We sell dining furniture in brown-stained oak and have no tall sideboard to go with our larger tables. We want a free-standing one that holds a household's china, glasses, linen, cutlery and drinks.

1. At least six separate sections, each closed and opened by itself. From the front, a shut cabinet shows only wood, matching our tables.
2. Width 2000 to 2600 mm; height at most 1500 mm; depth at most 560 mm with everything shut, handles included.
3. Chairs stand close by: an open door reaches at most 550 mm in front of the cabinet's face.
4. Every door opens to 90 degrees, also when its neighbour is open.
5. Dishes 320 mm across lie on the shelves. Each shelf takes 15 kg and sags 3 mm at most. Each section's floor takes 20 kg, the top 40 kg.
6. Two cutlery drawers, out of sight when the cabinet is shut, each for 4 kg and pulling out at least 260 mm.
7. Three lying bottles, up to 90 mm across and 330 mm long, that cannot roll out, and a ledge for 4 kg of glasses.
8. Doors stay shut by themselves and open with 40 N at most.
9. At least 150 mm free underneath, so that a cleaning machine can run from end to end.
10. Empty, with all doors open, it withstands a forward pull of 150 N at its top edge. It can also be fixed to a wall.
11. Four people carry it in through a clear opening 750 mm wide and 1950 mm high; no single load exceeds 180 kg.
12. It lives in a heated room at 35 to 65% humidity, with daily knocks to its edges.
13. We expect 200 a year, at a works cost of 1,500 euros or less. The maker is a small furniture works. Its largest sheet is 2440 by 1220 mm, and it does no metalwork.

# The design

**Four columns, two tiers**

The door reach decides the columns. Three columns would do for six sections, but even at the narrowest width of 2000 mm, between posts of 108, each door comes to about 590 mm and reaches some 570 mm into the room. Five columns mean ten doors and four more hinges than eight doors need. I take four columns. One tier gives too few sections, and a third adds 515 mm, which takes the height past 1500.

Between the posts I have 2064 mm. Four doors of 511 leave gaps of 4 at the posts and, from left to right, 4.5, 4 and 3.5 between the doors. Upwards, 166 of free leg, a 55 lower rail, two 511 doors, three 4 mm gaps and a 75 top rail make 1330. All eight doors are one size. Overall the cabinet is 2280 wide and its case 480 deep.

**Solid oak or board**

Solid oak grows about 1% across the grain between a dry winter and a damp summer. On a 511 door that is 5 mm, and my gaps are 3.5 to 4.5, so solid doors would bind. Oak-faced plywood stays put and costs less labour than jointed panels. I use 18 mm for doors, floors and walls, 22 mm for top and ends, and 6 mm for the back. The longest board, the top, is 2276, inside the 2440 sheet. Solid oak remains where wood is narrow or jointed: posts, rails, pulls and drawer fronts.

Plywood edges that show need covering. A veneer strip would be cut through by any easing, so I glue on solid strips, 2 mm thick, or 8 at a door's head. The 1.5 mm eased edges then lie in oak. The strips go on oversize and bare, are trimmed flush on the router, and are finished with their board.

**Two metres without a middle foot**

The cleaning machine rules out a plinth and a centre foot. Full, the cabinet carries about 317 kg and weighs 163 itself, together 4,700 N. Two oak frames, front and rear, stand on their own posts, 108 by 26 in section. Behind each lower rail a 25 mm ledge carries the bottom.

Rails alone would be limber over two metres, so the back works as a web. It is one sheet, 1100 high, glued and screwed to floors, walls and end battens. Half the load at each end gives 2,350 / (6 × 1100) = 0.36 N/mm² of shear. The walls hang forward from it, and the top and floors hold them upright: a quarter of the full load, 1,180 N at mid-depth, asks only 1,180 × 213 / 1100 = 228 N of them, so two dowels at each end of a wall are enough beside the glue.

If the four lower tenons had to carry everything, each would bear 1,180 N on 9.8 × 45 mm, or 2.7 N/mm², which oak takes across the grain. The top tenons are also pegged, two 12 mm pegs a joint.

A knock-down case would be lighter to carry, but its joints would loosen this web. Glued up whole, the cabinet is 507 deep over pulls and rear pegs and passes a 750 opening on its feet. About 0.18 m³ of plywood at 680 kg/m³ is 122 kg, the oak is 31, and drawers, rack and fittings are about 10: 163 kg.

**Doors that pass each other**

Butt hinges would show metal, so I buy 35 mm cup hinges, opening 95 degrees and adjustable. The cup's bore is 12.5 deep and leaves 5.5 of door. A door weighs at most 3.5 kg; on hinges 419 apart, its weight pulls 34 × 247 / 419 = 20 N on the upper one. Two are enough.

Two doors hung on the centre wall would open face to face: their pulls would meet at about 86 degrees, short of the 90 asked, and their heels would pass by only 0.4 mm. So the centre wall carries only the doors to its right, and the doors to its left hang on the dividers at their own left. The heels of these inner doors clear the doors beside them by 1.6 mm or more. The dividers stand 515 from the middle, where they suit hinges and catches alike. The outer doors hang on oak stiles behind the posts, because the end panels lie 98 mm from the hinge pins.

The wooden pull lies on the door's core at its head, screwed down into it. Its hook leaves 23 mm at the mouth for a finger. A bought magnetic catch holds with about 30 N; through the levers that is 30 × 489 / 453 = 32 N at the pull. The face veneer is a basket weave, laid flush.

**What is behind the doors**

Shelves are 363 deep and lie on steel pins, with notches 3 mm deep that keep them from sliding. The worst for sag is the 12 mm painted shelf in the drinks section: 15 kg spread over 590 mm gives 1.3 mm, taking 6,000 N/mm² for the plywood. Creep under standing china adds about 80%, which makes 2.3 mm.

The drawers sit behind the lower door right of centre. A three-quarter slide 300 long gives only 225 mm, so I buy full-extension ball slides with 300 of travel. Mounted straight on the centre wall, the drawer would run into the open door, whose back then stands about 11 mm inside that wall's face. A 35 mm oak packer moves the slide over. This door's catch sits lower than the others, beneath the drawers, out of their path.

Three PVC tubes of 100 bore hold the bottles. They slope 18 degrees down to the rear, so bottles lie neck up and stay in. The ledge rests on the rack and on two pins.

**Making and assembling**

At 200 a year I want no special tooling. Boards are sawn from sheet, with faces bored on the router and edges in a jig. Posts and rails are planed, then mortised or tenoned on the router; the mortises are chopped square. Drawer boxes are grooved beech. Hinges, slides, catches, pins, dowels and screws are bought.

The walls are dowelled to the bottom, then come the deck, the upper walls, the ends and the top. The rack goes in from the front and the shelves, on their pins, from behind, before battens and back close the case. The two frames are glued up and dowelled on. Doors are hung and their gaps evened, and the drawers come last.

**Check against the brief**

1. Sections: met, eight, each with its own door. Only wood shows in front. Whether its brown stain matches the buyer's tables has to be settled on a sample.
2. Size: met, 2280 wide, 1330 high, 507 deep over everything.
3. Door reach: met, 490 mm.
4. Opening: met. Every door opens 95 degrees, also beside an open neighbour, as no two open doors stand face to face. The drawers pass their door by more than 20 mm when it stands at 90 degrees, and by about 10 at 86.
5. Dishes and sag: met, 363 mm of shelf and, by calculation, 1.3 mm at first and 2.3 with creep, against 3. Floors and top are laid out for 900 N and 500 N each, and 40 kg in the middle of the widest bay, 594 mm, stresses even an 18 mm floor to only 2.6 N/mm²; how far the full cabinet sags at its front, against 4 mm door gaps, is to be tested.
6. Drawers: met, 300 mm of travel on slides rated 25 kg a pair.
7. Bottles: met, 100 mm bores, and a 330 mm bottle ends at least 45 mm behind the shut door. The ledge is laid out for 50 N.
8. Door force: 32 N at the pull's middle and 35 at its inner end, against 40, from the catch's rating, to be tested.
9. Floor clearance: met, 166 mm, with nothing between the end posts.
10. Tipping: met by calculation. The case is 136 kg at 240 mm behind the front feet, the open doors 27 kg at 234 in front; that leaves about 190 N at the top. Two 6 mm holes through back and rear rail take wall screws.
11. Carrying: met, 163 kg in one piece against 180; should the wood run heavy, unhanging the doors brings it to 136.
12. Climate and knocks: served by plywood and solid edges; the widest solid piece, a 108 mm post, moves about 1 mm, within the door gaps; wear is to be tested.
13. Cost: not costed; material, fittings and labour have to be priced against the 1,500 euros before release. Sheet material, one door size, straight strips and bought fittings serve it.

Some weak spots stay open. The shelves, wide or narrow, come out past their doors only when tilted. The catches have no bumpers; if one gives, the door strikes the case after 2.5 mm, so each door must get a bumper. The posts stand on their end grain, without glides; these must be added, as a wet-cleaned floor would soak the wood.

design.py (build123d, millimetres) builds the pieces and their assembly, and ends with product, the parts list, where each made piece names the folder of its shop programs. Its other words: bodies: what moves as one, the first standing still; joins: how the copies of a body hold; joints: a tree, each at 0 in the pose drawn; stops: copies that meet at the end of a range; order: each copy with the way it comes from, and how far; show: about six seconds of the product at work; carries: the load of its use; yearly: how many are made in a year; spec: the ratings, loads, sizes and flows of such a product. Part 1 of 2:

FILE: design.py
"""Eight-door oak highboard: a dowelled plywood case between two pegged oak frames."""
from math import cos, radians, sin, tan

from build123d import *


WIDTH, DEPTH, HEIGHT = 2280, 480, 1330

# Frames: the rear one is like the front one
POST_W, POST_T, EASE = 108, 26, 1.5
TOP_RAIL_H, LOW_RAIL_H, LOW_RAIL_Z = 75, 55, 166
LEDGE = 25  # carries the bottom behind each lower rail
TENON_L, TENON_T, TOP_TENON_H, LOW_TENON_H = 45, 10, 53, 35
MORTISE_DEPTH, CHIP_ROOM = TENON_L + 1, 3
ANCHOR_D, ANCHOR_XS, ANCHOR_Z = 6, (-770, 770), 1280  # holes through back and rear rail for two wall screws against tipping
PEG_D, PEG_L, PEG_DOME, PEG_IN, PEG_PITCH, PEG_Z = 12, 25, 2.5, 28, 30, 1287.5
GLUE_GAP, FIT, SAWN_FIT = 0.1, 0.2, 0.5  # play of turned, routed and sawn pieces
OPENING = WIDTH / 2 - POST_W
TOP_RAIL_Z, LOW_TENON_Z = HEIGHT - TOP_RAIL_H, LOW_RAIL_Z + LOW_RAIL_H / 2
PEG_ZS = (PEG_Z - PEG_PITCH / 2, PEG_Z + PEG_PITCH / 2)

# Case: oak-faced plywood, with an oak lipping on each edge that shows
BOARD, OUTER_T, BACK_T, LIP = 18, 22, 6, 2
LIP_TRIM = 1  # a lipping is glued on so much proud of each face and end of its board, then trimmed flush
BOTTOM_Z, DECK_Z, DIVIDER_X = 207, 729, 515
FRONT, CORE_Y, REAR = POST_T, POST_T + LIP, DEPTH - POST_T
BACK_Y, INSIDE, CEILING = REAR - BACK_T, WIDTH / 2 - OUTER_T, HEIGHT - OUTER_T
LOWER, UPPER = (BOTTOM_Z + BOARD, DECK_Z), (DECK_Z + BOARD, CEILING)  # floor and roof of each tier
STILE_W, STILE_D = 30, 56  # carries the outer hinges behind each post
STILE_Y = FRONT + STILE_D / 2
BATTEN_W, BATTEN_T, NOTCH_R, NOTCH_PLAY = 30, 18, 5, 2
BATTEN_X, BATTEN_Y, BATTEN_Z = INSIDE - BATTEN_W / 2, BACK_Y - BATTEN_T / 2, (LOWER[0] + CEILING) / 2
NOTCH_X, NOTCH_Y = INSIDE - BATTEN_W - NOTCH_PLAY, BACK_Y - BATTEN_T - NOTCH_PLAY
END_RAIL_W, END_RAIL_Z = 60, (LOW_RAIL_Z + BOTTOM_Z) / 2
CAP_D, CAP_T, CAP_SINK, CAP_X = 28, 6, 5, 1074
CAP_YS = (105, 375)  # the caps cover the bottom's screws

# Dowels and screws
DOWEL_D, DOWEL_L, LONG_DOWEL_L, FACE_BORE, EDGE_BORE = 8, 30, 50, 12, 20
DOWEL_YS, STILE_DOWEL_YS = (82, 240, 398), (STILE_Y - 16, STILE_Y + 16)
WALL_DOWEL_YS = (82, 398)  # two are enough, as the back carries the walls
POST_DOWEL_ZS, RAIL_DOWEL_XS = (250, 780, 1220), (-780, -260, 260, 780)
END_X, TOP_Z = WIDTH / 2 - OUTER_T / 2, HEIGHT - OUTER_T / 2
PILOT = {3: 2.1, 3.5: 2.5, 4: 2.8}
BACK_SCREW_XS, BACK_SCREW_ZS = (-770, -255, 255, 770), [BATTEN_Z + z for z in (-465, -155, 155, 465)]
BATTEN_SCREW_ZS = (BATTEN_Z - 420, BATTEN_Z + 420)

# Doors: in a door's own frame its hinge pin is the z axis; the basket weave lies flush in the face veneer
DOOR, GAP, HEEL_OFF, BACK_GAP = 511, 4, 2.5, 2.5  # the gaps round and behind a shut door; an inner door's heel stands HEEL_OFF right of its wall's middle
HEEL, PIN_DEPTH = 8, 10  # the hinge's links are drawn as one pin, so far from the heel and the back
HINGE_ZS = (46, DOOR - 46)  # heights of the cups from the door's foot
DOOR_FACE, DOOR_MIDDLE, DOOR_EDGE, DOOR_CORE = PIN_DEPTH - BOARD, DOOR / 2 - HEEL, DOOR - HEEL, DOOR - 2 * LIP
DOOR_ZS = (LOW_RAIL_Z + LOW_RAIL_H + GAP, TOP_RAIL_Z - GAP - DOOR)
INNER_PIN, OUTER_PIN, HINGE_Y = HEEL_OFF + HEEL, OPENING - GAP - HEEL, FRONT - BACK_GAP - PIN_DEPTH
DIVIDER_PIN = INNER_PIN - DIVIDER_X  # the doors left of the centre hang on the left dividers
WALL = INNER_PIN - BOARD / 2  # from a pin to the face that carries its plate
STILE_X = OUTER_PIN + WALL + STILE_W / 2
PULL_L, PULL_IN, PULL_OUT, PULL_H, PULL_T, PULL_TIP, PULL_SLOPE, PULL_SCREWS = 60, 20, 30, 32, 8, 7, 30, 32
PULL_X, CORE_TOP = DOOR_EDGE - PULL_IN - PULL_L / 2, DOOR - PULL_T  # the pull lies on the core, between two lippings as thick as its tail
PULL_GAP = PULL_OUT - PULL_TIP - (PULL_H - PULL_T) * tan(radians(PULL_SLOPE))
CORNER_L, HEAD_L = PULL_IN - LIP, DOOR - LIP - PULL_IN - PULL_L

# Bought hinge: standard 35 mm cup with the 45 / 9.5 screw pattern, System 32 plate (two screws 32 apart, 37 behind the edge)
CUP_D, CUP_DEPTH, CUP_RIM, CUP_SCREWS, CUP_SCREW_SET, OPEN = 35, 11.5, 4, 45, 9.5, 95
FLANGE_D, FLANGE_T, FLANGE_SET, RIM_T = 53, 2, 8, 1.2  # the round flange is large enough to take both screws
LINK_W, LINK_SLOT, ARM_L, ARM_W, ARM_H = 8, CUP_D - 1.2, 46, 13, 12
CUP_X = CUP_RIM + CUP_D / 2 - HEEL
LINK_STOP = (LINK_SLOT / 2 - CUP_X) * sin(radians(OPEN)) + (PIN_DEPTH + RIM_T) * cos(radians(OPEN))  # the cup's rim meets this edge of the link while the door is clear of the post
FLANGE_X, CUP_SCREW_X = CUP_X + FLANGE_SET, CUP_X + CUP_SCREW_SET
PLATE_T, PLATE_L, PLATE_Y, PLATE_SCREWS, PLATE_SET = 2, 38, FRONT + 37, 32, 4  # slots set the door's height

# Bought magnetic catch and strike
CATCH_L, CATCH_D, CATCH_H, CATCH_EAR, CATCH_SCREWS, CATCH_SCREW_Y = 46, 22, 13, 4, 35, 16
POLE_W, POLE_H, CATCH_SET = 22, 9, 3  # slots let the catch be set so that the doors shut in line
STRIKE_L, STRIKE_W, STRIKE_T, STRIKE_SCREWS, STRIKE_X = 38, 22, 1.5, 24, DOOR_EDGE - 14
CATCH_Y, CATCH_Z, LOW_CATCH_Z = FRONT - BACK_GAP + STRIKE_T, DOOR - 78, 210  # heights from the door's foot

# Shelves, on the standard 5 mm pins
SHELF_Y, SHELF_PLAY, BAR_SHELF_T, BAR_BOARD_T, BAR_BOARD_Y = 84, 2, 12, 9, 315
PIN_D, PIN_BORE, PIN_YS, BAR_PIN_YS = 5, 9.5, (125, 400), (340, 400)
SEAT_L, SEAT_W = 8, 6  # a notch over each pin keeps a shelf from sliding out
UPPER_PIN_ZS = (975, 1025, 1075)
LOWER_PIN_ZS = (450, 475, 500)
INNER_BAY, OUTER_BAY = (BOARD / 2, DIVIDER_X - BOARD / 2), (DIVIDER_X + BOARD / 2, INSIDE)
SHELF_W, WIDE_XS = INNER_BAY[1] - INNER_BAY[0] - 2 * SHELF_PLAY, (OUTER_BAY[0] + SHELF_PLAY, OUTER_BAY[1] - SHELF_PLAY)

# Drawers, on bought ball slides with the standard 12.7 mm side room and System 32 holes
DRAWER_Y, DRAWER_ZS, FRONT_H, FRONT_T, FRONT_GAP = 89, (462, 584), 103, 16, 2
BOX_L, BOX_H, BOX_T, BOX_RISE, GROOVE, TONGUE, FLOOR_T, FLOOR_Z = 338, 88, 16, 10, 5, 6, 6, 8
FRONT_SCREWS = [(x, z) for x in (-170, 170) for z in (40, 70)]
SLIDE_L, SLIDE_T, SLIDE_STEEL, SLIDE_HS, BALL_D, BALL_Z, STROKE = 300, 12.7, 1, (35, 28, 21), 3.2, 7.6, 300
SET_BACK, BUFFER_L = 3, 3  # the slides end behind the drawer's front, so that it shuts on their rear buffers
BALL_ROW, OUTER_BALLS, INNER_BALLS = 132, -222, -78  # length and middle of the rows
SLIDE_HOLE, CABINET_HOLES, BOX_HOLES = 4.5, (37, 165, 261), (35, 150, 265)  # from the front end
SLIDE_SCREW_OUT = SLIDE_STEEL + 4 - SLIDE_HOLE / 2  # from the wood to the top of a screw's head
PACKER_T, PACKER_H = 35, 72  # keeps the drawer clear of the open door
PACKER_SCREWS = [(y, z) for y in (50, SLIDE_L - 50) for z in (-23, 23)]
BOX_Y, SLIDE_XS = DRAWER_Y + FRONT_T, (INNER_BAY[0] + PACKER_T, INNER_BAY[1])
SLIDE_Y, DRAWER_X, DRAWER_BAY = BOX_Y + SET_BACK, sum(SLIDE_XS) / 2, SLIDE_XS[1] - SLIDE_XS[0]
BOX_W = DRAWER_BAY - 2 * SLIDE_T
BOX_END_L, FLOOR_GROOVE = BOX_W - 2 * (BOX_T - GROOVE), (FLOOR_Z, FLOOR_Z + FLOOR_T + SAWN_FIT)
SLIDE_ZS = [z + BOX_RISE + BOX_H / 2 for z in DRAWER_ZS]

# Bottle rack
RACK_W, RACK_D, RACK_H, RACK_T, RACK_Y = 366, 200, 184, 15, 247
APRON_H, TILT, RACK_FACE_T, TUBE_D, TUBE_WALL, TUBE_PITCH, TUBE_UP = 46, 18, 9, 104, 2, 110, 61  # the tubes are PVC duct of 100 bore
TUBE_L, STOP_H, STOP_T, STOP_SINK = 140, 120, 12, 5
RACK_X, RACK_IN = OUTER_BAY[0] + SAWN_FIT + RACK_W / 2, RACK_W - 2 * RACK_T
RACK_FACE_H, BEVEL = (RACK_H - RACK_T - APRON_H) / cos(radians(TILT)), RACK_FACE_T * tan(radians(TILT))
RACK_FACE_SECTION = [(0, 0), (BEVEL, -RACK_FACE_T), (RACK_FACE_H + BEVEL, -RACK_FACE_T), (RACK_FACE_H, 0)]
TUBE_XS, TUBE_SEAT = (-TUBE_PITCH, 0, TUBE_PITCH), TUBE_D + 2 * FIT
SLOPE = Pos(0, 0, APRON_H) * Rot(90 - TILT, 0, 0)  # the face leans back, so that bottles lie neck up
STOP = SLOPE * Pos(0, TUBE_UP, -TUBE_L)
RACK_DOWEL_D, RACK_DOWEL_L, RACK_FACE_BORE, RACK_EDGE_BORE = 6, 25, 10, 17
RACK_TOP_DOWELS, APRON_DOWELS, STOP_DOWELS, RACK_SCREW_XS = (25, RACK_D - 25), (12, APRON_H - 12), (-45, 45), (-120, 120)
RACK_DOWELS = [(y, RACK_H - RACK_T / 2, "Rack top-1") for y in RACK_TOP_DOWELS] + [(RACK_T / 2, z, "Rack apron-1") for z in APRON_DOWELS]
RACK_DOWELS += [(p.Y, p.Z, "Rack stop-1") for p in [(STOP * Pos(0, y, STOP_SINK - STOP_T / 2)).position for y in STOP_DOWELS]]
RACK_SCREW_Y = RACK_D - 25  # a screw at the rear of the right side keeps the rack from tipping
RACK_SCREWS = [(RACK_X + x, RACK_Y + RACK_T / 2) for x in RACK_SCREW_XS] + [(RACK_X + (RACK_W - RACK_T) / 2, RACK_Y + RACK_SCREW_Y)]
SHELF_RISE = (PIN_D - SEAT_W) / 2  # from a pin's axis to the underside of its shelf
BAR_PIN_Z = UPPER[0] + RACK_H - SHELF_RISE

SIDES = (-1, 1)
DIVIDER_XS = (-DIVIDER_X, 0, DIVIDER_X)
UP, DOWN, FORE, AFT, LEFT, RIGHT = (0, 0, 1), (0, 0, -1), (0, -1, 0), (0, 1, 0), (-1, 0, 0), (1, 0, 0)
TIER_DOWELS = [(x, y) for x in DIVIDER_XS for y in WALL_DOWEL_YS] + [(s * STILE_X, y) for s in SIDES for y in STILE_DOWEL_YS]
BACK_SCREWS = [(x, z) for x in (-BATTEN_X, *DIVIDER_XS, BATTEN_X) for z in BACK_SCREW_ZS]
BACK_SCREWS += [(x, z + BOARD / 2) for x in BACK_SCREW_XS for z in (BOTTOM_Z, DECK_Z)]


def facing(point, normal, along=None):
    return Location(Plane(point, x_dir=along, z_dir=normal))


def block(xs, ys, zs, mode=Mode.ADD):
    """A box between two limits on each axis."""
    with Locations((sum(xs) / 2, sum(ys) / 2, sum(zs) / 2)):
        Box(*[abs(b - a) for a, b in (xs, ys, zs)], mode=mode)


def around(size, middle=0):
    return middle - size / 2, middle + size / 2


def bore(points, normal, d, depth):
    with Locations(*[facing(p, normal) for p in points]):
        Cylinder(d / 2, depth, align=(Align.CENTER, Align.CENTER, Align.MAX), mode=Mode.SUBTRACT)


def countersink(points, normal, screw, depth):
    """A clearance hole, sunk for the head of a wood screw."""
    with Locations(*[facing(p, normal) for p in points]):
        CounterSinkHole(screw / 2 + 0.25, screw, depth, counter_sink_angle=90)


def sunk_slots(plane, points, screw, travel, depth):
    """The room of countersunk slots for wood screws."""
    with BuildPart() as part:
        for width, down, taper in ((2 * screw, screw / 2 - 0.25, 45), (screw + 0.5, depth, 0)):
            with BuildSketch(plane):
                with Locations(points):
                    SlotCenterToCenter(travel, width, rotation=90)
            extrude(amount=-down, taper=taper)
    return part.part


def notched_outline(x0, x1, y0, y1, sides):
    """Corners (x, y, radius) of a board whose rear corners pass the battens."""
    x, y = NOTCH_X, NOTCH_Y
    right = [(x1, y, 0), (x, y, NOTCH_R), (x, y1, 0)]
    left = [(-x, y1, 0), (-x, y, NOTCH_R), (x0, y, 0)] if sides == 2 else [(x0, y1, 0)]
    return [(x0, y0, 0), (x1, y0, 0), *right, *left]


def board(outline, thickness):
    with BuildPart() as part:
        with BuildSketch() as plan:
            Polygon(*[c[:2] for c in outline], align=None)
            for x, y, radius in outline:
                if radius:
                    fillet(plan.vertices().sort_by_distance((x, y, 0))[0], radius)
        extrude(amount=thickness)
    return part.part


def lipping(length, width=BOARD, thickness=LIP, eased=0):
    """A strip along x as trimmed, glued by its face on z = 0; one or both of its outer edges may be eased."""
    with BuildPart() as part:
        block(around(length), around(width), (0, thickness))
        if eased:
            chamfer(part.edges().filter_by(Axis.X).group_by(Axis.Z)[-1].sort_by(Axis.Y)[-eased:], EASE)
    return part.part


DECK_OUTLINE = notched_outline(-INSIDE, INSIDE, CORE_Y, BACK_Y, 2)
WIDE_OUTLINE, BAR_OUTLINE = [notched_outline(*WIDE_XS, y, BACK_Y - 1, 1) for y in (SHELF_Y + LIP, BAR_BOARD_Y)]
INNER_SEATS, LEFT_SEATS, RIGHT_SEATS = [[(x, y) for x in xs for y in PIN_YS] for xs in (around(SHELF_W), [-x for x in WIDE_XS], WIDE_XS)]
BAR_SEATS = [(WIDE_XS[1], y) for y in BAR_PIN_YS]
MORTISES = ((LOW_TENON_Z, LOW_TENON_H), (PEG_Z, TOP_TENON_H))


def post(side):
    with BuildPart() as part:
        block((0, side * POST_W), (0, POST_T), (0, HEIGHT))
        chamfer(part.faces().sort_by(Axis.Y)[0].edges(), EASE)
        for z, height in MORTISES:  # routed, then chopped square to fit the tenons
            with BuildSketch(Plane.YZ):
                with Locations((POST_T / 2, z)):
                    SlotOverall(height, TENON_T, rotation=90)
            extrude(amount=side * (MORTISE_DEPTH + CHIP_ROOM), mode=Mode.SUBTRACT)
            block((0, side * MORTISE_DEPTH), around(TENON_T, POST_T / 2), around(height, z), Mode.SUBTRACT)
        bore([(side * PEG_IN, 0, z) for z in PEG_ZS], FORE, PEG_D, POST_T)
        bore([(side * (END_X - OPENING), POST_T, z) for z in POST_DOWEL_ZS], AFT, DOWEL_D, FACE_BORE)
    return part.part


def make_left_post():
    return post(-1)


def make_right_post():
    return post(1)


def make_top_rail():
    with BuildPart() as part:
        block(around(2 * OPENING), (0, POST_T), (0, TOP_RAIL_H))
        chamfer(part.faces().sort_by(Axis.Y)[0].edges(), EASE)
        block(around(2 * (OPENING + TENON_L)), around(TENON_T - FIT, POST_T / 2), around(TOP_TENON_H - FIT, PEG_Z - TOP_RAIL_Z))
        bore([(s * (OPENING + PEG_IN), 0, z - TOP_RAIL_Z) for s in SIDES for z in PEG_ZS], FORE, PEG_D, POST_T)
        bore([(x, POST_T, TOP_Z - TOP_RAIL_Z) for x in RAIL_DOWEL_XS], AFT, DOWEL_D, FACE_BORE)
    return part.part


def make_rear_rail():
    with BuildPart() as part:
        add(make_top_rail())
        bore([(x, 0, ANCHOR_Z - TOP_RAIL_Z) for x in ANCHOR_XS], FORE, ANCHOR_D, POST_T)
    return part.part


def make_lower_rail():
    with BuildPart() as part:
        block(around(2 * OPENING), (0, POST_T), (0, LOW_RAIL_H))
        chamfer(part.faces().sort_by(Axis.Y)[0].edges(), EASE)
        block(around(2 * OPENING), (POST_T, POST_T + LEDGE), (0, BOTTOM_Z - LOW_RAIL_Z))
        chamfer(part.faces().sort_by(Axis.Y)[-1].edges().sort_by(Axis.Z)[-1], EASE)  # leads the ledge under the bottom
        block(around(2 * (OPENING + TENON_L)), around(TENON_T - FIT, POST_T / 2), around(LOW_TENON_H - FIT, LOW_RAIL_H / 2))
    return part.part


def make_peg():
    r = (PEG_D - GLUE_GAP) / 2
    with BuildPart() as part:
        with BuildSketch(Plane.XZ):
            with BuildLine():
                Polyline((0, PEG_DOME), (0, -PEG_L), (r, -PEG_L), (r, 0))
                TangentArc((0, PEG_DOME), (r, 0), tangent=(1, 0))
            make_face()
        revolve(axis=Axis.Z)
    return part.part


def make_top():
    with BuildPart() as part:
        block(around(WIDTH - 2 * LIP), (FRONT, REAR), (0, OUTER_T))
        bore([(x, y, 0) for x, y in TIER_DOWELS] + [(s * END_X, y, 0) for s in SIDES for y in DOWEL_YS], DOWN, DOWEL_D, FACE_BORE)
        for y, normal in ((FRONT, FORE), (REAR, AFT)):
            bore([(x, y, OUTER_T / 2) for x in RAIL_DOWEL_XS], normal, DOWEL_D, EDGE_BORE)
    return part.part


def make_top_lipping():
    return lipping(REAR - FRONT, OUTER_T, eased=1)


def make_floor_lipping():
    return lipping(2 * INSIDE)


def make_bottom():
    with BuildPart() as part:
        block(around(2 * INSIDE), (CORE_Y, BACK_Y), (0, BOARD))
        bore([(x, y, BOARD) for x, y in TIER_DOWELS], UP, DOWEL_D, FACE_BORE)
        bore([(s * CAP_X, y, BOARD) for s in SIDES for y in CAP_YS], UP, CAP_D, CAP_SINK)
        countersink([(s * CAP_X, y, BOARD - CAP_SINK) for s in SIDES for y in CAP_YS], UP, 4, BOARD)
        bore([(x, BACK_Y, BOARD / 2) for x in BACK_SCREW_XS], AFT, PILOT[3.5], 16)
    return part.part


def make_cover_cap():
    with BuildPart() as part:
        Cylinder((CAP_D - GLUE_GAP) / 2, CAP_T, align=(Align.CENTER, Align.CENTER, Align.MIN))
    return part.part


def make_deck():
    with BuildPart() as part:
        add(board(DECK_OUTLINE, BOARD))
        bore([(x, y, BOARD) for x, y in TIER_DOWELS], UP, DOWEL_D, BOARD)
        for s in SIDES:
            bore([(s * INSIDE, y, BOARD / 2) for y in DOWEL_YS], (s, 0, 0), DOWEL_D, EDGE_BORE)
        countersink([(x, y, 0) for x, y in RACK_SCREWS], DOWN, 4, BOARD)
        bore([(x, BACK_Y, BOARD / 2) for x in BACK_SCREW_XS], AFT, PILOT[3.5], 16)
    return part.part


def end(side):
    """Its inner face lies on x = 0."""
    inward = (-side, 0, 0)
    with BuildPart() as part:
        block((0, side * OUTER_T), (FRONT, REAR), (LOW_RAIL_Z, CEILING))
        bore([(0, y, z) for y in DOWEL_YS for z in (END_RAIL_Z, DECK_Z + BOARD / 2)], inward, DOWEL_D, FACE_BORE)
        bore([(0, BATTEN_Y, z) for z in BATTEN_SCREW_ZS], inward, PILOT[4], 17)
        bore([(0, y, z) for y in PIN_YS for z in LOWER_PIN_ZS + UPPER_PIN_ZS], inward, PIN_D, PIN_BORE)
        if side > 0:
            bore([(0, y, BAR_PIN_Z) for y in BAR_PIN_YS], inward, PIN_D, PIN_BORE)
        bore([(side * OUTER_T / 2, y, CEILING) for y in DOWEL_YS], UP, DOWEL_D, EDGE_BORE)
        for y, normal in ((FRONT, FORE), (REAR, AFT)):
            bore([(side * OUTER_T / 2, y, z) for z in POST_DOWEL_ZS], normal, DOWEL_D, EDGE_BORE)
    return part.part


def make_left_end():
    return end(-1)


def make_right_end():
    return end(1)


def make_end_rail():
    with BuildPart() as part:
        block((-END_RAIL_W, 0), around(REAR - FRONT), (LOW_RAIL_Z, BOTTOM_Z))
        bore([(0, y - DEPTH / 2, END_RAIL_Z) for y in DOWEL_YS], (1, 0, 0), DOWEL_D, EDGE_BORE)
        bore([(CAP_X - INSIDE, y - DEPTH / 2, BOTTOM_Z) for y in CAP_YS], UP, PILOT[4], 29)
    return part.part


def make_batten():
    with BuildPart() as part:
        block(around(BATTEN_W), around(BATTEN_T), around(CEILING - LOWER[0] - 2 * SAWN_FIT))
        countersink([(-BATTEN_W / 2, 0, z - BATTEN_Z) for z in BATTEN_SCREW_ZS], (-1, 0, 0), 4, BATTEN_W)
        bore([(0, BATTEN_T / 2, z - BATTEN_Z) for z in BACK_SCREW_ZS], AFT, PILOT[3.5], 15)
    return part.part


def plate_pilots(tier):
    """Heights of the hinge screws on a wall's face."""
    return [z for h in HINGE_ZS for z in around(PLATE_SCREWS, DOOR_ZS[tier == UPPER] + h)]

def divider(tier, pins, hinges=False, catches=(), drawers=()):
    """Each list names the faces (-1 left, 1 right) that carry that fitting; a catch has its height too, a drawer's slide or packer its screws. Hinges sit on the right face."""
    with BuildPart() as part:
        block(around(BOARD), (CORE_Y, BACK_Y), tier)
        for z, normal in zip(tier, (DOWN, UP)):
            bore([(0, y, z) for y in WALL_DOWEL_YS], normal, DOWEL_D, EDGE_BORE)
        bore([(0, BACK_Y, z) for z in BACK_SCREW_ZS if tier[0] < z < tier[1]], AFT, PILOT[3.5], 16)
        for s in pins:
            bore([(s * BOARD / 2, y, z) for y in PIN_YS for z in (UPPER_PIN_ZS if tier == UPPER else LOWER_PIN_ZS)], (s, 0, 0), PIN_D, PIN_BORE)
        if hinges:
            bore([(BOARD / 2, PLATE_Y, z) for z in plate_pilots(tier)], RIGHT, PILOT[3.5], 15)
        for s, height in catches:
            bore([(s * BOARD / 2, CATCH_Y + CATCH_SCREW_Y, z) for z in around(CATCH_SCREWS, DOOR_ZS[tier == UPPER] + height)], (s, 0, 0), PILOT[3], 10)
        for s, screws in drawers:
            bore([(s * BOARD / 2, SLIDE_Y + y, level + z) for y, z in screws for level in SLIDE_ZS], (s, 0, 0), PILOT[4], 15.5)
    return part.part


def make_upper_divider():
    return divider(UPPER, SIDES, catches=[(s, CATCH_Z) for s in SIDES])


def make_upper_hinge_wall():
    return divider(UPPER, SIDES, hinges=True, catches=[(-1, CATCH_Z)])


def make_lower_divider():
    return divider(LOWER, SIDES, hinges=True, catches=[(-1, CATCH_Z)])


def make_lower_centre_wall():
    return divider(LOWER, [-1], hinges=True, catches=[(-1, CATCH_Z)], drawers=[(1, PACKER_SCREWS)])


def make_drawer_divider():
    return divider(LOWER, [1], catches=[(-1, LOW_CATCH_Z), (1, CATCH_Z)], drawers=[(-1, [(y, 0) for y in CABINET_HOLES])])


def make_lower_lipping():
    return lipping(LOWER[1] - LOWER[0])


def make_upper_lipping():
    return lipping(UPPER[1] - UPPER[0])


def stile(tier):
    """Its pilots go right through, so that it serves at either end."""
    with BuildPart() as part:
        block(around(STILE_W), (FRONT, FRONT + STILE_D), tier)
        for z, normal in zip(tier, (DOWN, UP)):
            bore([(0, y, z) for y in STILE_DOWEL_YS], normal, DOWEL_D, EDGE_BORE)
        bore([(STILE_W / 2, PLATE_Y, z) for z in plate_pilots(tier)], RIGHT, PILOT[3.5], STILE_W)
    return part.part


def make_lower_stile():
    return stile(LOWER)


def make_upper_stile():
    return stile(UPPER)


def make_back():
    with BuildPart() as part:
        block(around(2 * (INSIDE - SAWN_FIT)), (0, BACK_T), (BOTTOM_Z + SAWN_FIT, CEILING - SAWN_FIT))
        countersink([(x, BACK_T, z) for x, z in BACK_SCREWS], AFT, 3.5, BACK_T)
        bore([(x, BACK_T, ANCHOR_Z) for x in ANCHOR_XS], AFT, ANCHOR_D, BACK_T)
    return part.part


def door(hand, catch_z):
    """The plywood core; hand is 1 if the door reaches to the right of its hinges."""
    with BuildPart() as part:
        block(around(DOOR_CORE, hand * DOOR_MIDDLE), (DOOR_FACE, PIN_DEPTH), (LIP, CORE_TOP))
        bore([(hand * CUP_X, PIN_DEPTH, z) for z in HINGE_ZS], AFT, CUP_D, CUP_DEPTH + 1)
        bore([(hand * CUP_SCREW_X, PIN_DEPTH, z) for h in HINGE_ZS for z in around(CUP_SCREWS, h)], AFT, PILOT[3.5], 14.5)
        bore([(hand * STRIKE_X, PIN_DEPTH, z) for z in around(STRIKE_SCREWS, catch_z)], AFT, PILOT[3], 12)
        bore([(x, DOOR_FACE + BOARD / 2, CORE_TOP) for x in around(PULL_SCREWS, hand * PULL_X)], UP, PILOT[3.5], 24)
    return part.part


def make_left_hung_door():
    return door(1, CATCH_Z)


def make_right_hung_door():
    return door(-1, CATCH_Z)


def make_drawer_bay_door():
    return door(1, LOW_CATCH_Z)


def make_side_lipping():
    return lipping(DOOR, eased=2)


def make_foot_lipping():
    return lipping(DOOR_CORE, eased=2)


def make_head_lipping():
    return lipping(HEAD_L, thickness=PULL_T, eased=2)


def make_corner_lipping():
    return lipping(CORNER_L, thickness=PULL_T, eased=2)


def make_pull():
    """Its grain runs out from the door, along the thin neck."""
    with BuildPart() as part:
        with BuildSketch(Plane.YZ):
            Polygon((BOARD, 0), (-PULL_OUT, 0), (-PULL_OUT, -PULL_H), (PULL_TIP - PULL_OUT, -PULL_H), (-PULL_GAP, -PULL_T), (BOARD, -PULL_T), align=None)
        extrude(amount=PULL_L / 2, both=True)
        countersink([(x, BOARD / 2, 0) for x in around(PULL_SCREWS)], UP, 3.5, PULL_T)
    return part.part


def loose_shelf(outline, thickness, seats):
    with BuildPart() as part:
        add(board(outline, thickness))
        for x, y in seats:  # half-round, with a ball end
            with BuildSketch():
                with Locations((x, y)):
                    SlotCenterToCenter(2 * SEAT_L, SEAT_W)
                split(bisect_by=Plane.XZ.offset(-y))
            revolve(axis=Axis((x, y, 0), RIGHT), mode=Mode.SUBTRACT)
    return part.part


def make_shelf():
    x, front, rear = SHELF_W / 2, SHELF_Y + LIP, BACK_Y - 1
    return loose_shelf([(-x, front, 0), (x, front, 0), (x, rear, 0), (-x, rear, 0)], BOARD, INNER_SEATS)


def make_left_shelf():
    return loose_shelf([(-x, y, radius) for x, y, radius in reversed(WIDE_OUTLINE)], BOARD, LEFT_SEATS)


def make_right_shelf():
    return loose_shelf(WIDE_OUTLINE, BOARD, RIGHT_SEATS)


def make_bar_shelf():
    return loose_shelf(WIDE_OUTLINE, BAR_SHELF_T, RIGHT_SEATS)


def make_bar_board():
    return loose_shelf(BAR_OUTLINE, BAR_BOARD_T, BAR_SEATS)


def make_shelf_lipping():
    return lipping(SHELF_W)


def make_wide_lipping():
    return lipping(WIDE_XS[1] - WIDE_XS[0])


def make_bar_lipping():
    return lipping(WIDE_XS[1] - WIDE_XS[0], BAR_SHELF_T)


def make_drawer_front():
    with BuildPart() as part:
        block(around(DRAWER_BAY - 2 * FRONT_GAP), (-FRONT_T, 0), (0, FRONT_H))
        chamfer(part.faces().sort_by(Axis.Y)[0].edges(), EASE)
        bore([(x, 0, BOX_RISE + z) for x, z in FRONT_SCREWS], AFT, PILOT[3.5], 12)
    return part.part


def drawer_side(side):
    """Its outer face lies on x = 0."""
    inner = (-side * (BOX_T - GROOVE), -side * BOX_T)
    with BuildPart() as part:
        block((0, -side * BOX_T), around(BOX_L), (0, BOX_H))
        block(inner, around(BOX_L), FLOOR_GROOVE, Mode.SUBTRACT)
        for y in around(BOX_L - 2 * BOX_T + TONGUE):
            block(inner, around(TONGUE + FIT, y), (0, BOX_H), Mode.SUBTRACT)
        bore([(0, SET_BACK + y - BOX_L / 2, BOX_H / 2) for y in BOX_HOLES], (side, 0, 0), PILOT[4], 13.5)
    return part.part


def make_left_drawer_side():
    return drawer_side(-1)


def make_right_drawer_side():
    return drawer_side(1)


def make_drawer_back():
    """Its outer face lies on y = 0; a tongue at each end locks into a side."""
    with BuildPart() as part:
        block(around(BOX_W - 2 * BOX_T), (0, BOX_T), (0, BOX_H))
        block(around(BOX_END_L), (BOX_T - TONGUE, BOX_T), (0, BOX_H))
        block(around(BOX_END_L), (BOX_T - GROOVE, BOX_T), FLOOR_GROOVE, Mode.SUBTRACT)
    return part.part


def make_drawer_end():
    """The box's front end: the oak front is screwed to it from inside."""
    with BuildPart() as part:
        add(make_drawer_back())
        countersink([(x, BOX_T, z) for x, z in FRONT_SCREWS], AFT, 3.5, BOX_T)
    return part.part


def make_drawer_bottom():
    with BuildPart() as part:
        block(around(BOX_END_L - 1), around(BOX_L - 2 * (BOX_T - GROOVE) - 1), (0, FLOOR_T))
    return part.part


def make_packer():
    with BuildPart() as part:
        block((0, PACKER_T), (0, SLIDE_L), around(PACKER_H))
        countersink([(PACKER_T, y, z) for y, z in PACKER_SCREWS], RIGHT, 4, PACKER_T)
        bore([(PACKER_T, y, 0) for y in CABINET_HOLES], RIGHT, PILOT[4], 16)
    return part.part


def slide_rail(height, web, lip, turned, xs):
    """A rolled channel whose edges turn in over the balls. The cabinet's side is z = 0, and the slide opens toward +x."""
    steel = SLIDE_STEEL if web < lip else -SLIDE_STEEL
    with BuildPart() as part:
        block(xs, around(height), (web, lip))
        block(xs, around(height - 2 * SLIDE_STEEL), (web + steel, lip - steel), Mode.SUBTRACT)
        block(xs, around(height - 2 * (SLIDE_STEEL + turned)), (web + steel, lip), Mode.SUBTRACT)
    return part.part


def ball_rows(rails, middle, length, d, mode=Mode.ADD):
    """The two rows of balls between rails of these heights, drawn as bars, or their tracks."""
    with Locations(*[facing((middle, y, BALL_Z), RIGHT) for y in around(sum(rails) / 2 - SLIDE_STEEL)]):
        Cylinder(d / 2, length, mode=mode)


def ball_stops(xs, ys):
    """A tab in each track, which the balls meet at the end of the stage."""
    for s in SIDES:
        block(xs, [s * y for y in ys], around(BALL_D + 0.4, BALL_Z))


def make_cabinet_rail():
    with BuildPart() as part:
        add(slide_rail(SLIDE_HS[0], 0, SLIDE_T - 1.8, 1.5, (-SLIDE_L, 0)))
        ball_rows(SLIDE_HS[:2], -SLIDE_L / 2, SLIDE_L, BALL_D + 0.1, Mode.SUBTRACT)
        block((-SLIDE_L, BUFFER_L - SLIDE_L), around(SLIDE_HS[1]), (0, SLIDE_T - 3))  # rear stop of both moving rails: a steel tab and its rubber buffer as one
        ball_stops((OUTER_BALLS + (BALL_ROW + STROKE) / 2, 0), (SLIDE_HS[1] / 2 + 0.3, SLIDE_HS[0] / 2))
        bore([(-x, 0, 0) for x in CABINET_HOLES], DOWN, SLIDE_HOLE, SLIDE_STEEL)
    return part.part


def make_middle_rail():
    with BuildPart() as part:
        add(slide_rail(SLIDE_HS[1], 3.4, SLIDE_T - 1.4, 1.5, (BUFFER_L - SLIDE_L, -1)))
        bore([(-x, 0, 0) for x in CABINET_HOLES], DOWN, 10, SLIDE_T)  # lets the cabinet's screws through
        ball_rows(SLIDE_HS[:2], OUTER_BALLS, BALL_ROW, BALL_D)
        ball_rows(SLIDE_HS[1:], INNER_BALLS, BALL_ROW, BALL_D)
    return part.part


def make_drawer_rail():
    with BuildPart() as part:
        add(slide_rail(SLIDE_HS[2], SLIDE_T, 5.2, 0, (BUFFER_L - SLIDE_L, 0)))
        ball_rows(SLIDE_HS[1:], -SLIDE_L / 2, SLIDE_L, BALL_D + 0.1, Mode.SUBTRACT)
        ball_stops((BUFFER_L - SLIDE_L, INNER_BALLS - (BALL_ROW + STROKE) / 2), (SLIDE_HS[2] / 2 - SLIDE_STEEL, SLIDE_HS[1] / 2 - SLIDE_STEEL - 0.3))  # the sprung release catch
        bore([(-x, 0, SLIDE_T) for x in BOX_HOLES], UP, SLIDE_HOLE, SLIDE_STEEL)
    return part.part


def rack_side(side):
    with BuildPart() as part:
        block((0, side * RACK_T), (0, RACK_D), (0, RACK_H))
        bore([(0, y, z) for y, z, _ in RACK_DOWELS], (-side, 0, 0), RACK_DOWEL_D, RACK_FACE_BORE)
        if side > 0:
            bore([(RACK_T / 2, RACK_SCREW_Y, 0)], DOWN, PILOT[4], 24)
    return part.part


def make_left_rack_side():
    return rack_side(-1)


def make_right_rack_side():
    return rack_side(1)


def bore_rack_ends(points):
    for s in SIDES:
        bore([(s * RACK_IN / 2, y, z) for y, z in points], (s, 0, 0), RACK_DOWEL_D, RACK_EDGE_BORE)


def make_rack_top():
    with BuildPart() as part:
        block(around(RACK_IN), (0, RACK_D), around(RACK_T))
        bore_rack_ends([(y, 0) for y in RACK_TOP_DOWELS])
    return part.part


def make_rack_apron():
    with BuildPart() as part:
        block(around(RACK_IN), (0, RACK_T), (0, APRON_H))
        bore_rack_ends([(RACK_T / 2, z) for z in APRON_DOWELS])
        bore([(x, RACK_T / 2, 0) for x in RACK_SCREW_XS], DOWN, PILOT[4], 24)
    return part.part


def make_rack_face():
    with BuildPart() as part:
        with BuildSketch(Plane.YZ):
            Polygon(*RACK_FACE_SECTION, align=None)
        extrude(amount=RACK_IN / 2, both=True)
        bore([(x, TUBE_UP, 0) for x in TUBE_XS], UP, TUBE_SEAT, RACK_FACE_T)
    return part.part


def make_rack_stop():
    with BuildPart() as part:
        block(around(RACK_IN), around(STOP_H), (STOP_SINK - STOP_T, STOP_SINK))
        bore([(x, 0, STOP_SINK) for x in TUBE_XS], UP, TUBE_SEAT, STOP_SINK)
        bore_rack_ends([(y, STOP_SINK - STOP_T / 2) for y in STOP_DOWELS])
    return part.part


def make_bottle_tube():
    with BuildPart() as part:
        with BuildSketch():
            Circle(TUBE_D / 2)
            Circle(TUBE_D / 2 - TUBE_WALL, mode=Mode.SUBTRACT)
        extrude(amount=TUBE_L)
    return part.part


def make_hinge_arm():
    """The arm, clamped on its mounting plate."""
    seat, top, y = PLATE_T - WALL, ARM_H - WALL, PLATE_Y - HINGE_Y
    near, far = around(ARM_L, y - 3)
    with BuildPart() as part:
        with BuildSketch(Plane.YZ.offset(-WALL)):
            with Locations((y, 0)):
                SlotOverall(PLATE_SCREWS + 14, 14, rotation=90)
                Rectangle(PLATE_L, 16)
        extrude(amount=PLATE_T)
        add(sunk_slots(Plane.YZ.offset(seat), [(y, z) for z in around(PLATE_SCREWS)], 3.5, PLATE_SET, PLATE_T), mode=Mode.SUBTRACT)
        block((seat, top), (near, far), around(ARM_W))
        fillet(part.edges().filter_by(Axis.Y).group_by(Axis.X)[-1], 1.5)
        for screw_y in (y - 17, y + 8):  # these screws set the door sideways and in depth
            with Locations(facing((top, screw_y, 0), RIGHT)):
                Cylinder(3.2, 1.6)
                Box(5, 1, 1.6, mode=Mode.SUBTRACT)
        with BuildSketch():  # the links, cranked round the door's heel
            Polygon((0, -2), (18.5, -2), (18.5, 15), (top, near + 1), (seat + 3, near + 1), (13.5, 13), (13.5, LINK_STOP), (PIN_DEPTH + RIM_T, LINK_STOP), (0, 0.35), align=None)
            Circle(2)
            Circle(1.03, mode=Mode.SUBTRACT)
        extrude(amount=LINK_W / 2, both=True)
    return part.part


def make_hinge_cup():
    with BuildPart() as part:
        with Locations(facing((CUP_X, PIN_DEPTH, 0), AFT)):
            Cylinder((CUP_D - FIT) / 2, CUP_DEPTH, align=(Align.CENTER, Align.CENTER, Align.MAX))
        with Locations(facing((FLANGE_X, PIN_DEPTH, 0), AFT)):
            Cylinder(FLANGE_D / 2, FLANGE_T, align=(Align.CENTER, Align.CENTER, Align.MIN))
        block((-HEEL, 0), (PIN_DEPTH + RIM_T, PIN_DEPTH + FLANGE_T), around(FLANGE_D), Mode.SUBTRACT)  # thinner where it passes the wall's edge
        block(around(LINK_SLOT, CUP_X), (PIN_DEPTH - CUP_DEPTH, PIN_DEPTH + FLANGE_T), around(LINK_W + 0.2), Mode.SUBTRACT)
        Cylinder(1, LINK_W + 2)
        countersink([(CUP_SCREW_X, PIN_DEPTH + FLANGE_T, z) for z in around(CUP_SCREWS)], AFT, 3.5, FLANGE_T)
    return part.part


def make_catch_housing():
    with BuildPart() as part:
        block(around(CATCH_L), (1, CATCH_D), (0, CATCH_EAR))
        fillet(part.edges().filter_by(Axis.Z), 3)
        block(around(POLE_W + 4), (1, CATCH_D), (0, CATCH_H))
        add(make_catch_magnet(), mode=Mode.SUBTRACT)
        block(around(POLE_W), (0, 2), around(POLE_H, CATCH_H / 2), Mode.SUBTRACT)
        add(sunk_slots(Plane.XY.offset(CATCH_EAR), [(x, CATCH_SCREW_Y) for x in around(CATCH_SCREWS)], 3, CATCH_SET, CATCH_EAR), mode=Mode.SUBTRACT)
    return part.part


def make_catch_magnet():
    with BuildPart() as part:
        block(around(POLE_W), (0, CATCH_D - 2), around(POLE_H, CATCH_H / 2))
        block(around(POLE_W), (0, 2), around(POLE_H - 3, CATCH_H / 2), Mode.SUBTRACT)  # the magnet lies back between its poles
        block(around(8), around(4, CATCH_D / 2), around(POLE_H + 2, CATCH_H / 2))  # ears keep the poles in the housing
    return part.part


def make_strike():
    with BuildPart() as part:
        with BuildSketch(Plane.XZ):
            RectangleRounded(STRIKE_W, STRIKE_L, 8)
        extrude(amount=-STRIKE_T)
        countersink([(0, STRIKE_T, z) for z in around(STRIKE_SCREWS)], AFT, 3, STRIKE_T)
    return part.part


def make_shelf_pin():
    with BuildPart() as part:
        with Locations((0, 0, 0.5)):
            Cylinder(PIN_D / 2, 16)
        chamfer(part.edges().filter_by(GeomType.CIRCLE), 0.5)
        Cylinder(3.5, 1.5, align=(Align.CENTER, Align.CENTER, Align.MIN))
    return part.part


def make_dowel(d, length):  # its glue flutes are left off
    with BuildPart() as part:
        Cylinder((d - GLUE_GAP) / 2, length)
        chamfer(part.edges().filter_by(GeomType.CIRCLE), 1)
    return part.part

def make_screw(d, length):
    with BuildPart() as part:
        with BuildSketch(Plane.XZ):
            Polygon((0, 0), (0, -length), (0.15, -length), (d / 2, 1.2 * d - length), (d / 2, -d / 2), (d, 0), align=None)
        revolve(axis=Axis.Z)
        Box(d, d / 5, d / 2, mode=Mode.SUBTRACT)
        Box(d / 5, d, d / 2, mode=Mode.SUBTRACT)
    return part.part


# Doors: copy, pin's x, hand, foot's z, how far it stands open, height of its catch
DOORS = [
    ("Left-hung door-1", -OUTER_PIN, 1, DOOR_ZS[1], 89.5, CATCH_Z),
    ("Left-hung door-2", -OUTER_PIN, 1, DOOR_ZS[0], 86.5, CATCH_Z),
    ("Left-hung door-3", DIVIDER_PIN, 1, DOOR_ZS[1], 81, CATCH_Z),
    ("Left-hung door-4", DIVIDER_PIN, 1, DOOR_ZS[0], 81.5, CATCH_Z),
    ("Left-hung door-5", INNER_PIN, 1, DOOR_ZS[1], 88.5, CATCH_Z),
    ("Drawer bay door-1", INNER_PIN, 1, DOOR_ZS[0], 87, LOW_CATCH_Z),
    ("Right-hung door-1", OUTER_PIN, -1, DOOR_ZS[1], 84.5, CATCH_Z),
    ("Right-hung door-2", OUTER_PIN, -1, DOOR_ZS[0], 82, CATCH_Z),
]
DOOR_AT, ARM_AT, CUP_AT, PULL_AT, STRIKE_AT, CATCH_AT, CORE_AT = ([] for _ in range(7))
for _, pin_x, hand, foot, angle, catch_z in DOORS:
    shut = Pos(pin_x, HINGE_Y, foot)
    swung = shut * Rot(0, 0, -hand * angle)
    DOOR_AT.append(swung)
    for height in HINGE_ZS:
        hinge = Pos(0, 0, height) * Rot(0, 90 - 90 * hand, 0)
        ARM_AT.append(shut * hinge)
        CUP_AT.append(swung * hinge)
    PULL_AT.append(swung * Pos(hand * PULL_X, DOOR_FACE, DOOR))
    STRIKE_AT.append(swung * Pos(hand * STRIKE_X, PIN_DEPTH, catch_z))
    wall_x = min(DIVIDER_XS, key=lambda x: abs(x - pin_x - hand * DOOR_EDGE))  # the wall behind its free edge
    CATCH_AT.append(Pos(wall_x - hand * BOARD / 2, CATCH_Y, foot + catch_z) * Rot(0, -90 * hand, 0))
    CORE_AT.append(swung * Pos(hand * DOOR_MIDDLE, DOOR_FACE + BOARD / 2, 0) * Rot(0, 0, 90 - 90 * hand))  # its middle, with +x toward the free edge

# Shelves: copy, side of the case, bay, height of its pins
SHELVES = [
    ("Shelf-1", -1, INNER_BAY, UPPER_PIN_ZS[1]), ("Shelf-2", 1, INNER_BAY, UPPER_PIN_ZS[2]), ("Shelf-3", -1, INNER_BAY, LOWER_PIN_ZS[1]),
    ("Left shelf-1", -1, OUTER_BAY, UPPER_PIN_ZS[1]), ("Left shelf-2", -1, OUTER_BAY, LOWER_PIN_ZS[1]), ("Right shelf-1", 1, OUTER_BAY, LOWER_PIN_ZS[2]),
    ("Bar shelf-1", 1, OUTER_BAY, UPPER_PIN_ZS[2]),
]
PINS = [((s * x, y, z), (s * way, 0, 0), shelf) for shelf, s, bay, z in SHELVES for x, way in zip(bay, (1, -1)) for y in PIN_YS]
PINS += [((INSIDE, y, BAR_PIN_Z), (-1, 0, 0), "Bar board-1") for y in BAR_PIN_YS]

# Dowels: point on the joint, the way into the edge, the piece bored in its face, the piece bored in its edge
ENDS, END_RAILS = ["Left end-1", "Right end-1"], ["End rail-1", "End rail-2"]
LOWER_WALLS = ["Lower divider-1", "Lower centre wall-1", "Drawer divider-1", "Lower stile-1", "Lower stile-2"]
UPPER_WALLS = ["Upper hinge wall-1", "Upper hinge wall-2", "Upper divider-1", "Upper stile-1", "Upper stile-2"]
TOP_RAILS, POSTS = ["Top rail-1", "Rear rail-1"], [["Left post-1", "Right post-1"], ["Right post-2", "Left post-2"]]
WALL_OF = [k for k in range(3) for _ in WALL_DOWEL_YS] + [k for k in (3, 4) for _ in STILE_DOWEL_YS]
DOWELS = [((x, y, LOWER[0]), UP, "Bottom-1", LOWER_WALLS[k]) for (x, y), k in zip(TIER_DOWELS, WALL_OF)]
DOWELS += [((x, y, CEILING), DOWN, "Top-1", UPPER_WALLS[k]) for (x, y), k in zip(TIER_DOWELS, WALL_OF)]
for k, s in enumerate(SIDES):
    DOWELS += [((s * END_X, y, CEILING), DOWN, "Top-1", ENDS[k]) for y in DOWEL_YS]
    DOWELS += [((s * INSIDE, y, z), (-s, 0, 0), ENDS[k], piece) for y in DOWEL_YS for z, piece in ((END_RAIL_Z, END_RAILS[k]), (DECK_Z + BOARD / 2, "Deck-1"))]
for f, (y, way) in enumerate(((FRONT, AFT), (REAR, FORE))):
    DOWELS += [((s * END_X, y, z), way, POSTS[f][k], ENDS[k]) for k, s in enumerate(SIDES) for z in POST_DOWEL_ZS]
    DOWELS += [((x, y, TOP_Z), way, TOP_RAILS[f], "Top-1") for x in RAIL_DOWEL_XS]

FRAMES = [Location(), Pos(0, DEPTH, 0) * Rot(0, 0, 180)]
BOXES = [Pos(DRAWER_X, BOX_Y + BOX_L / 2, z + BOX_RISE) for z in DRAWER_ZS]
SLIDES = [facing((x, SLIDE_Y, z), way, FORE) for x, way in zip(SLIDE_XS, (RIGHT, LEFT)) for z in SLIDE_ZS]  # the left ones first
SHELF_EDGES = [facing((s * sum(bay) / 2, SHELF_Y + LIP, z + SHELF_RISE), FORE, RIGHT) for _, s, bay, z in SHELVES]
RACK = Pos(RACK_X, RACK_Y, UPPER[0])

if __name__ == "__main__":
    lower_rail, left_post, right_post, peg = make_lower_rail(), make_left_post(), make_right_post(), make_peg()
    end_rail, hinge_wall, lower_stile, upper_stile = make_end_rail(), make_upper_hinge_wall(), make_lower_stile(), make_upper_stile()
    left_door, right_door, pull = make_left_hung_door(), make_right_hung_door(), make_pull()
    top_lip, floor_lip, lower_lip, upper_lip = make_top_lipping(), make_floor_lipping(), make_lower_lipping(), make_upper_lipping()
    side_lip, foot_lip, head_lip, corner_lip = make_side_lipping(), make_foot_lipping(), make_head_lipping(), make_corner_lipping()
    shelf_lip, wide_lip = make_shelf_lipping(), make_wide_lipping()
    arm, cup, housing, magnet, strike = make_hinge_arm(), make_hinge_cup(), make_catch_housing(), make_catch_magnet(), make_strike()
    batten, shelf, left_shelf, shelf_pin, cap = make_batten(), make_shelf(), make_left_shelf(), make_shelf_pin(), make_cover_cap()
    front, box_end, box_back, floor = make_drawer_front(), make_drawer_end(), make_drawer_back(), make_drawer_bottom()
    left_side, right_side, packer, tube = make_left_drawer_side(), make_right_drawer_side(), make_packer(), make_bottle_tube()
    cabinet_rail, middle_rail, drawer_rail = make_cabinet_rail(), make_middle_rail(), make_drawer_rail()
    dowel, long_dowel, rack_dowel = make_dowel(DOWEL_D, DOWEL_L), make_dowel(DOWEL_D, LONG_DOWEL_L), make_dowel(RACK_DOWEL_D, RACK_DOWEL_L)
    screw_12, screw_16, screw_20, screw_25, screw_30 = make_screw(3, 12), *[make_screw(3.5, length) for length in (16, 20, 25, 30)]
    slide_screw, screw_40, screw_45, screw_50 = [make_screw(4, length) for length in (16, 40, 45, 50)]
    turned = [Rot(0, 0, 0), Rot(0, 0, 180)]
    assembly = Compound(children=[
        Pos(0, 0, BOTTOM_Z) * make_bottom(),  # Bottom-1
        Pos(0, 0, DECK_Z) * make_deck(),  # Deck-1
        Pos(0, 0, CEILING) * make_top(),  # Top-1
        *[facing((0, CORE_Y, z + BOARD / 2), FORE, RIGHT) * floor_lip for z in (BOTTOM_Z, DECK_Z)],  # Floor lipping
        *[facing((s * (WIDTH / 2 - LIP), DEPTH / 2, TOP_Z), (s, 0, 0), (0, s, 0)) * top_lip for s in SIDES],  # Top lipping
        Pos(-INSIDE, 0, 0) * make_left_end(),  # Left end-1
        Pos(INSIDE, 0, 0) * make_right_end(),  # Right end-1
        *[Pos(s * INSIDE, DEPTH / 2, 0) * turned[s < 0] * end_rail for s in SIDES],  # End rail
        *[Pos(s * BATTEN_X, BATTEN_Y, BATTEN_Z) * Rot(0, 90 - 90 * s, 0) * batten for s in SIDES],  # Batten
        *[facing((s * (INSIDE - BATTEN_W), BATTEN_Y, z), (-s, 0, 0)) * screw_45 for s in SIDES for z in BATTEN_SCREW_ZS],  # Batten screw
        Pos(-DIVIDER_X, 0, 0) * make_lower_divider(),  # Lower divider-1
        Location() * make_lower_centre_wall(),  # Lower centre wall-1
        Pos(DIVIDER_X, 0, 0) * make_drawer_divider(),  # Drawer divider-1
        *[Pos(x, 0, 0) * hinge_wall for x in DIVIDER_XS[:2]],  # Upper hinge wall
        Pos(DIVIDER_X, 0, 0) * make_upper_divider(),  # Upper divider-1
        *[facing((x, CORE_Y, sum(LOWER) / 2), FORE, UP) * lower_lip for x in DIVIDER_XS],  # Lower lipping
        *[facing((x, CORE_Y, sum(UPPER) / 2), FORE, UP) * upper_lip for x in DIVIDER_XS],  # Upper lipping
        *[Pos(s * STILE_X, 0, 0) * lower_stile for s in SIDES],  # Lower stile
        *[Pos(s * STILE_X, 0, 0) * upper_stile for s in SIDES],  # Upper stile
        Pos(0, BACK_Y, 0) * make_back(),  # Back-1
        *[at * Pos(-OPENING, 0, 0) * left_post for at in FRAMES],  # Left post
        *[at * Pos(OPENING, 0, 0) * right_post for at in FRAMES],  # Right post
        FRAMES[0] * Pos(0, 0, TOP_RAIL_Z) * make_top_rail(),  # Top rail-1
        FRAMES[1] * Pos(0, 0, TOP_RAIL_Z) * make_rear_rail(),  # Rear rail-1
        *[at * Pos(0, 0, LOW_RAIL_Z) * lower_rail for at in FRAMES],  # Lower rail
        *[at * facing((s * (OPENING + PEG_IN), 0, z), FORE) * peg for at in FRAMES for s in SIDES for z in PEG_ZS],  # Peg
        *[facing(p, way) * Pos(0, 0, (EDGE_BORE - FACE_BORE) / 2) * dowel for p, way, _, _ in DOWELS],  # Dowel
        *[Pos(x, y, DECK_Z + BOARD / 2) * long_dowel for x, y in TIER_DOWELS],  # Long dowel
        *[Pos(s * CAP_X, y, LOWER[0] - CAP_SINK) * screw_40 for s in SIDES for y in CAP_YS],  # Bottom screw
        *[Pos(s * CAP_X, y, LOWER[0] - CAP_SINK) * cap for s in SIDES for y in CAP_YS],  # Cover cap
        *[facing((x, REAR, z), AFT) * screw_20 for x, z in BACK_SCREWS],  # Back screw
        *[at * left_door for at in DOOR_AT[:5]],  # Left-hung door
        DOOR_AT[5] * make_drawer_bay_door(),  # Drawer bay door-1
        *[at * right_door for at in DOOR_AT[6:]],  # Right-hung door
        *[at * facing((s * DOOR_CORE / 2, 0, DOOR / 2), (s, 0, 0), UP) * side_lip for at in CORE_AT for s in SIDES],  # Side lipping
        *[at * facing((0, 0, LIP), DOWN, RIGHT) * foot_lip for at in CORE_AT],  # Foot lipping
        *[at * Pos((HEAD_L - DOOR_CORE) / 2, 0, CORE_TOP) * head_lip for at in CORE_AT],  # Head lipping
        *[at * Pos((DOOR_CORE - CORNER_L) / 2, 0, CORE_TOP) * corner_lip for at in CORE_AT],  # Corner lipping
        *[at * pull for at in PULL_AT],  # Pull
        *[at * Pos(x, BOARD / 2, 0) * screw_30 for at in PULL_AT for x in around(PULL_SCREWS)],  # Pull screw
        *[at * arm for at in ARM_AT],  # Hinge arm
        *[at * cup for at in CUP_AT],  # Hinge cup
        *[at * facing((CUP_SCREW_X, PIN_DEPTH + FLANGE_T, z), AFT) * screw_16 for at in CUP_AT for z in around(CUP_SCREWS)],  # Cup screw
        *[at * facing((PLATE_T - WALL, PLATE_Y - HINGE_Y, z), RIGHT) * screw_16 for at in ARM_AT for z in around(PLATE_SCREWS)],  # Hinge screw
        *[at * housing for at in CATCH_AT],  # Catch housing
        *[at * magnet for at in CATCH_AT],  # Catch magnet
        *[at * Pos(x, CATCH_SCREW_Y, CATCH_EAR) * screw_12 for at in CATCH_AT for x in around(CATCH_SCREWS)],  # Catch screw
        *[at * strike for at in STRIKE_AT],  # Strike
        *[at * facing((0, STRIKE_T, z), AFT) * screw_12 for at in STRIKE_AT for z in around(STRIKE_SCREWS)],  # Strike screw
        *[Pos(s * sum(bay) / 2, 0, z + SHELF_RISE) * shelf for _, s, bay, z in SHELVES[:3]],  # Shelf
        *[Pos(0, 0, z + SHELF_RISE) * left_shelf for _, _, _, z in SHELVES[3:5]],  # Left shelf
        Pos(0, 0, SHELVES[5][3] + SHELF_RISE) * make_right_shelf(),  # Right shelf-1
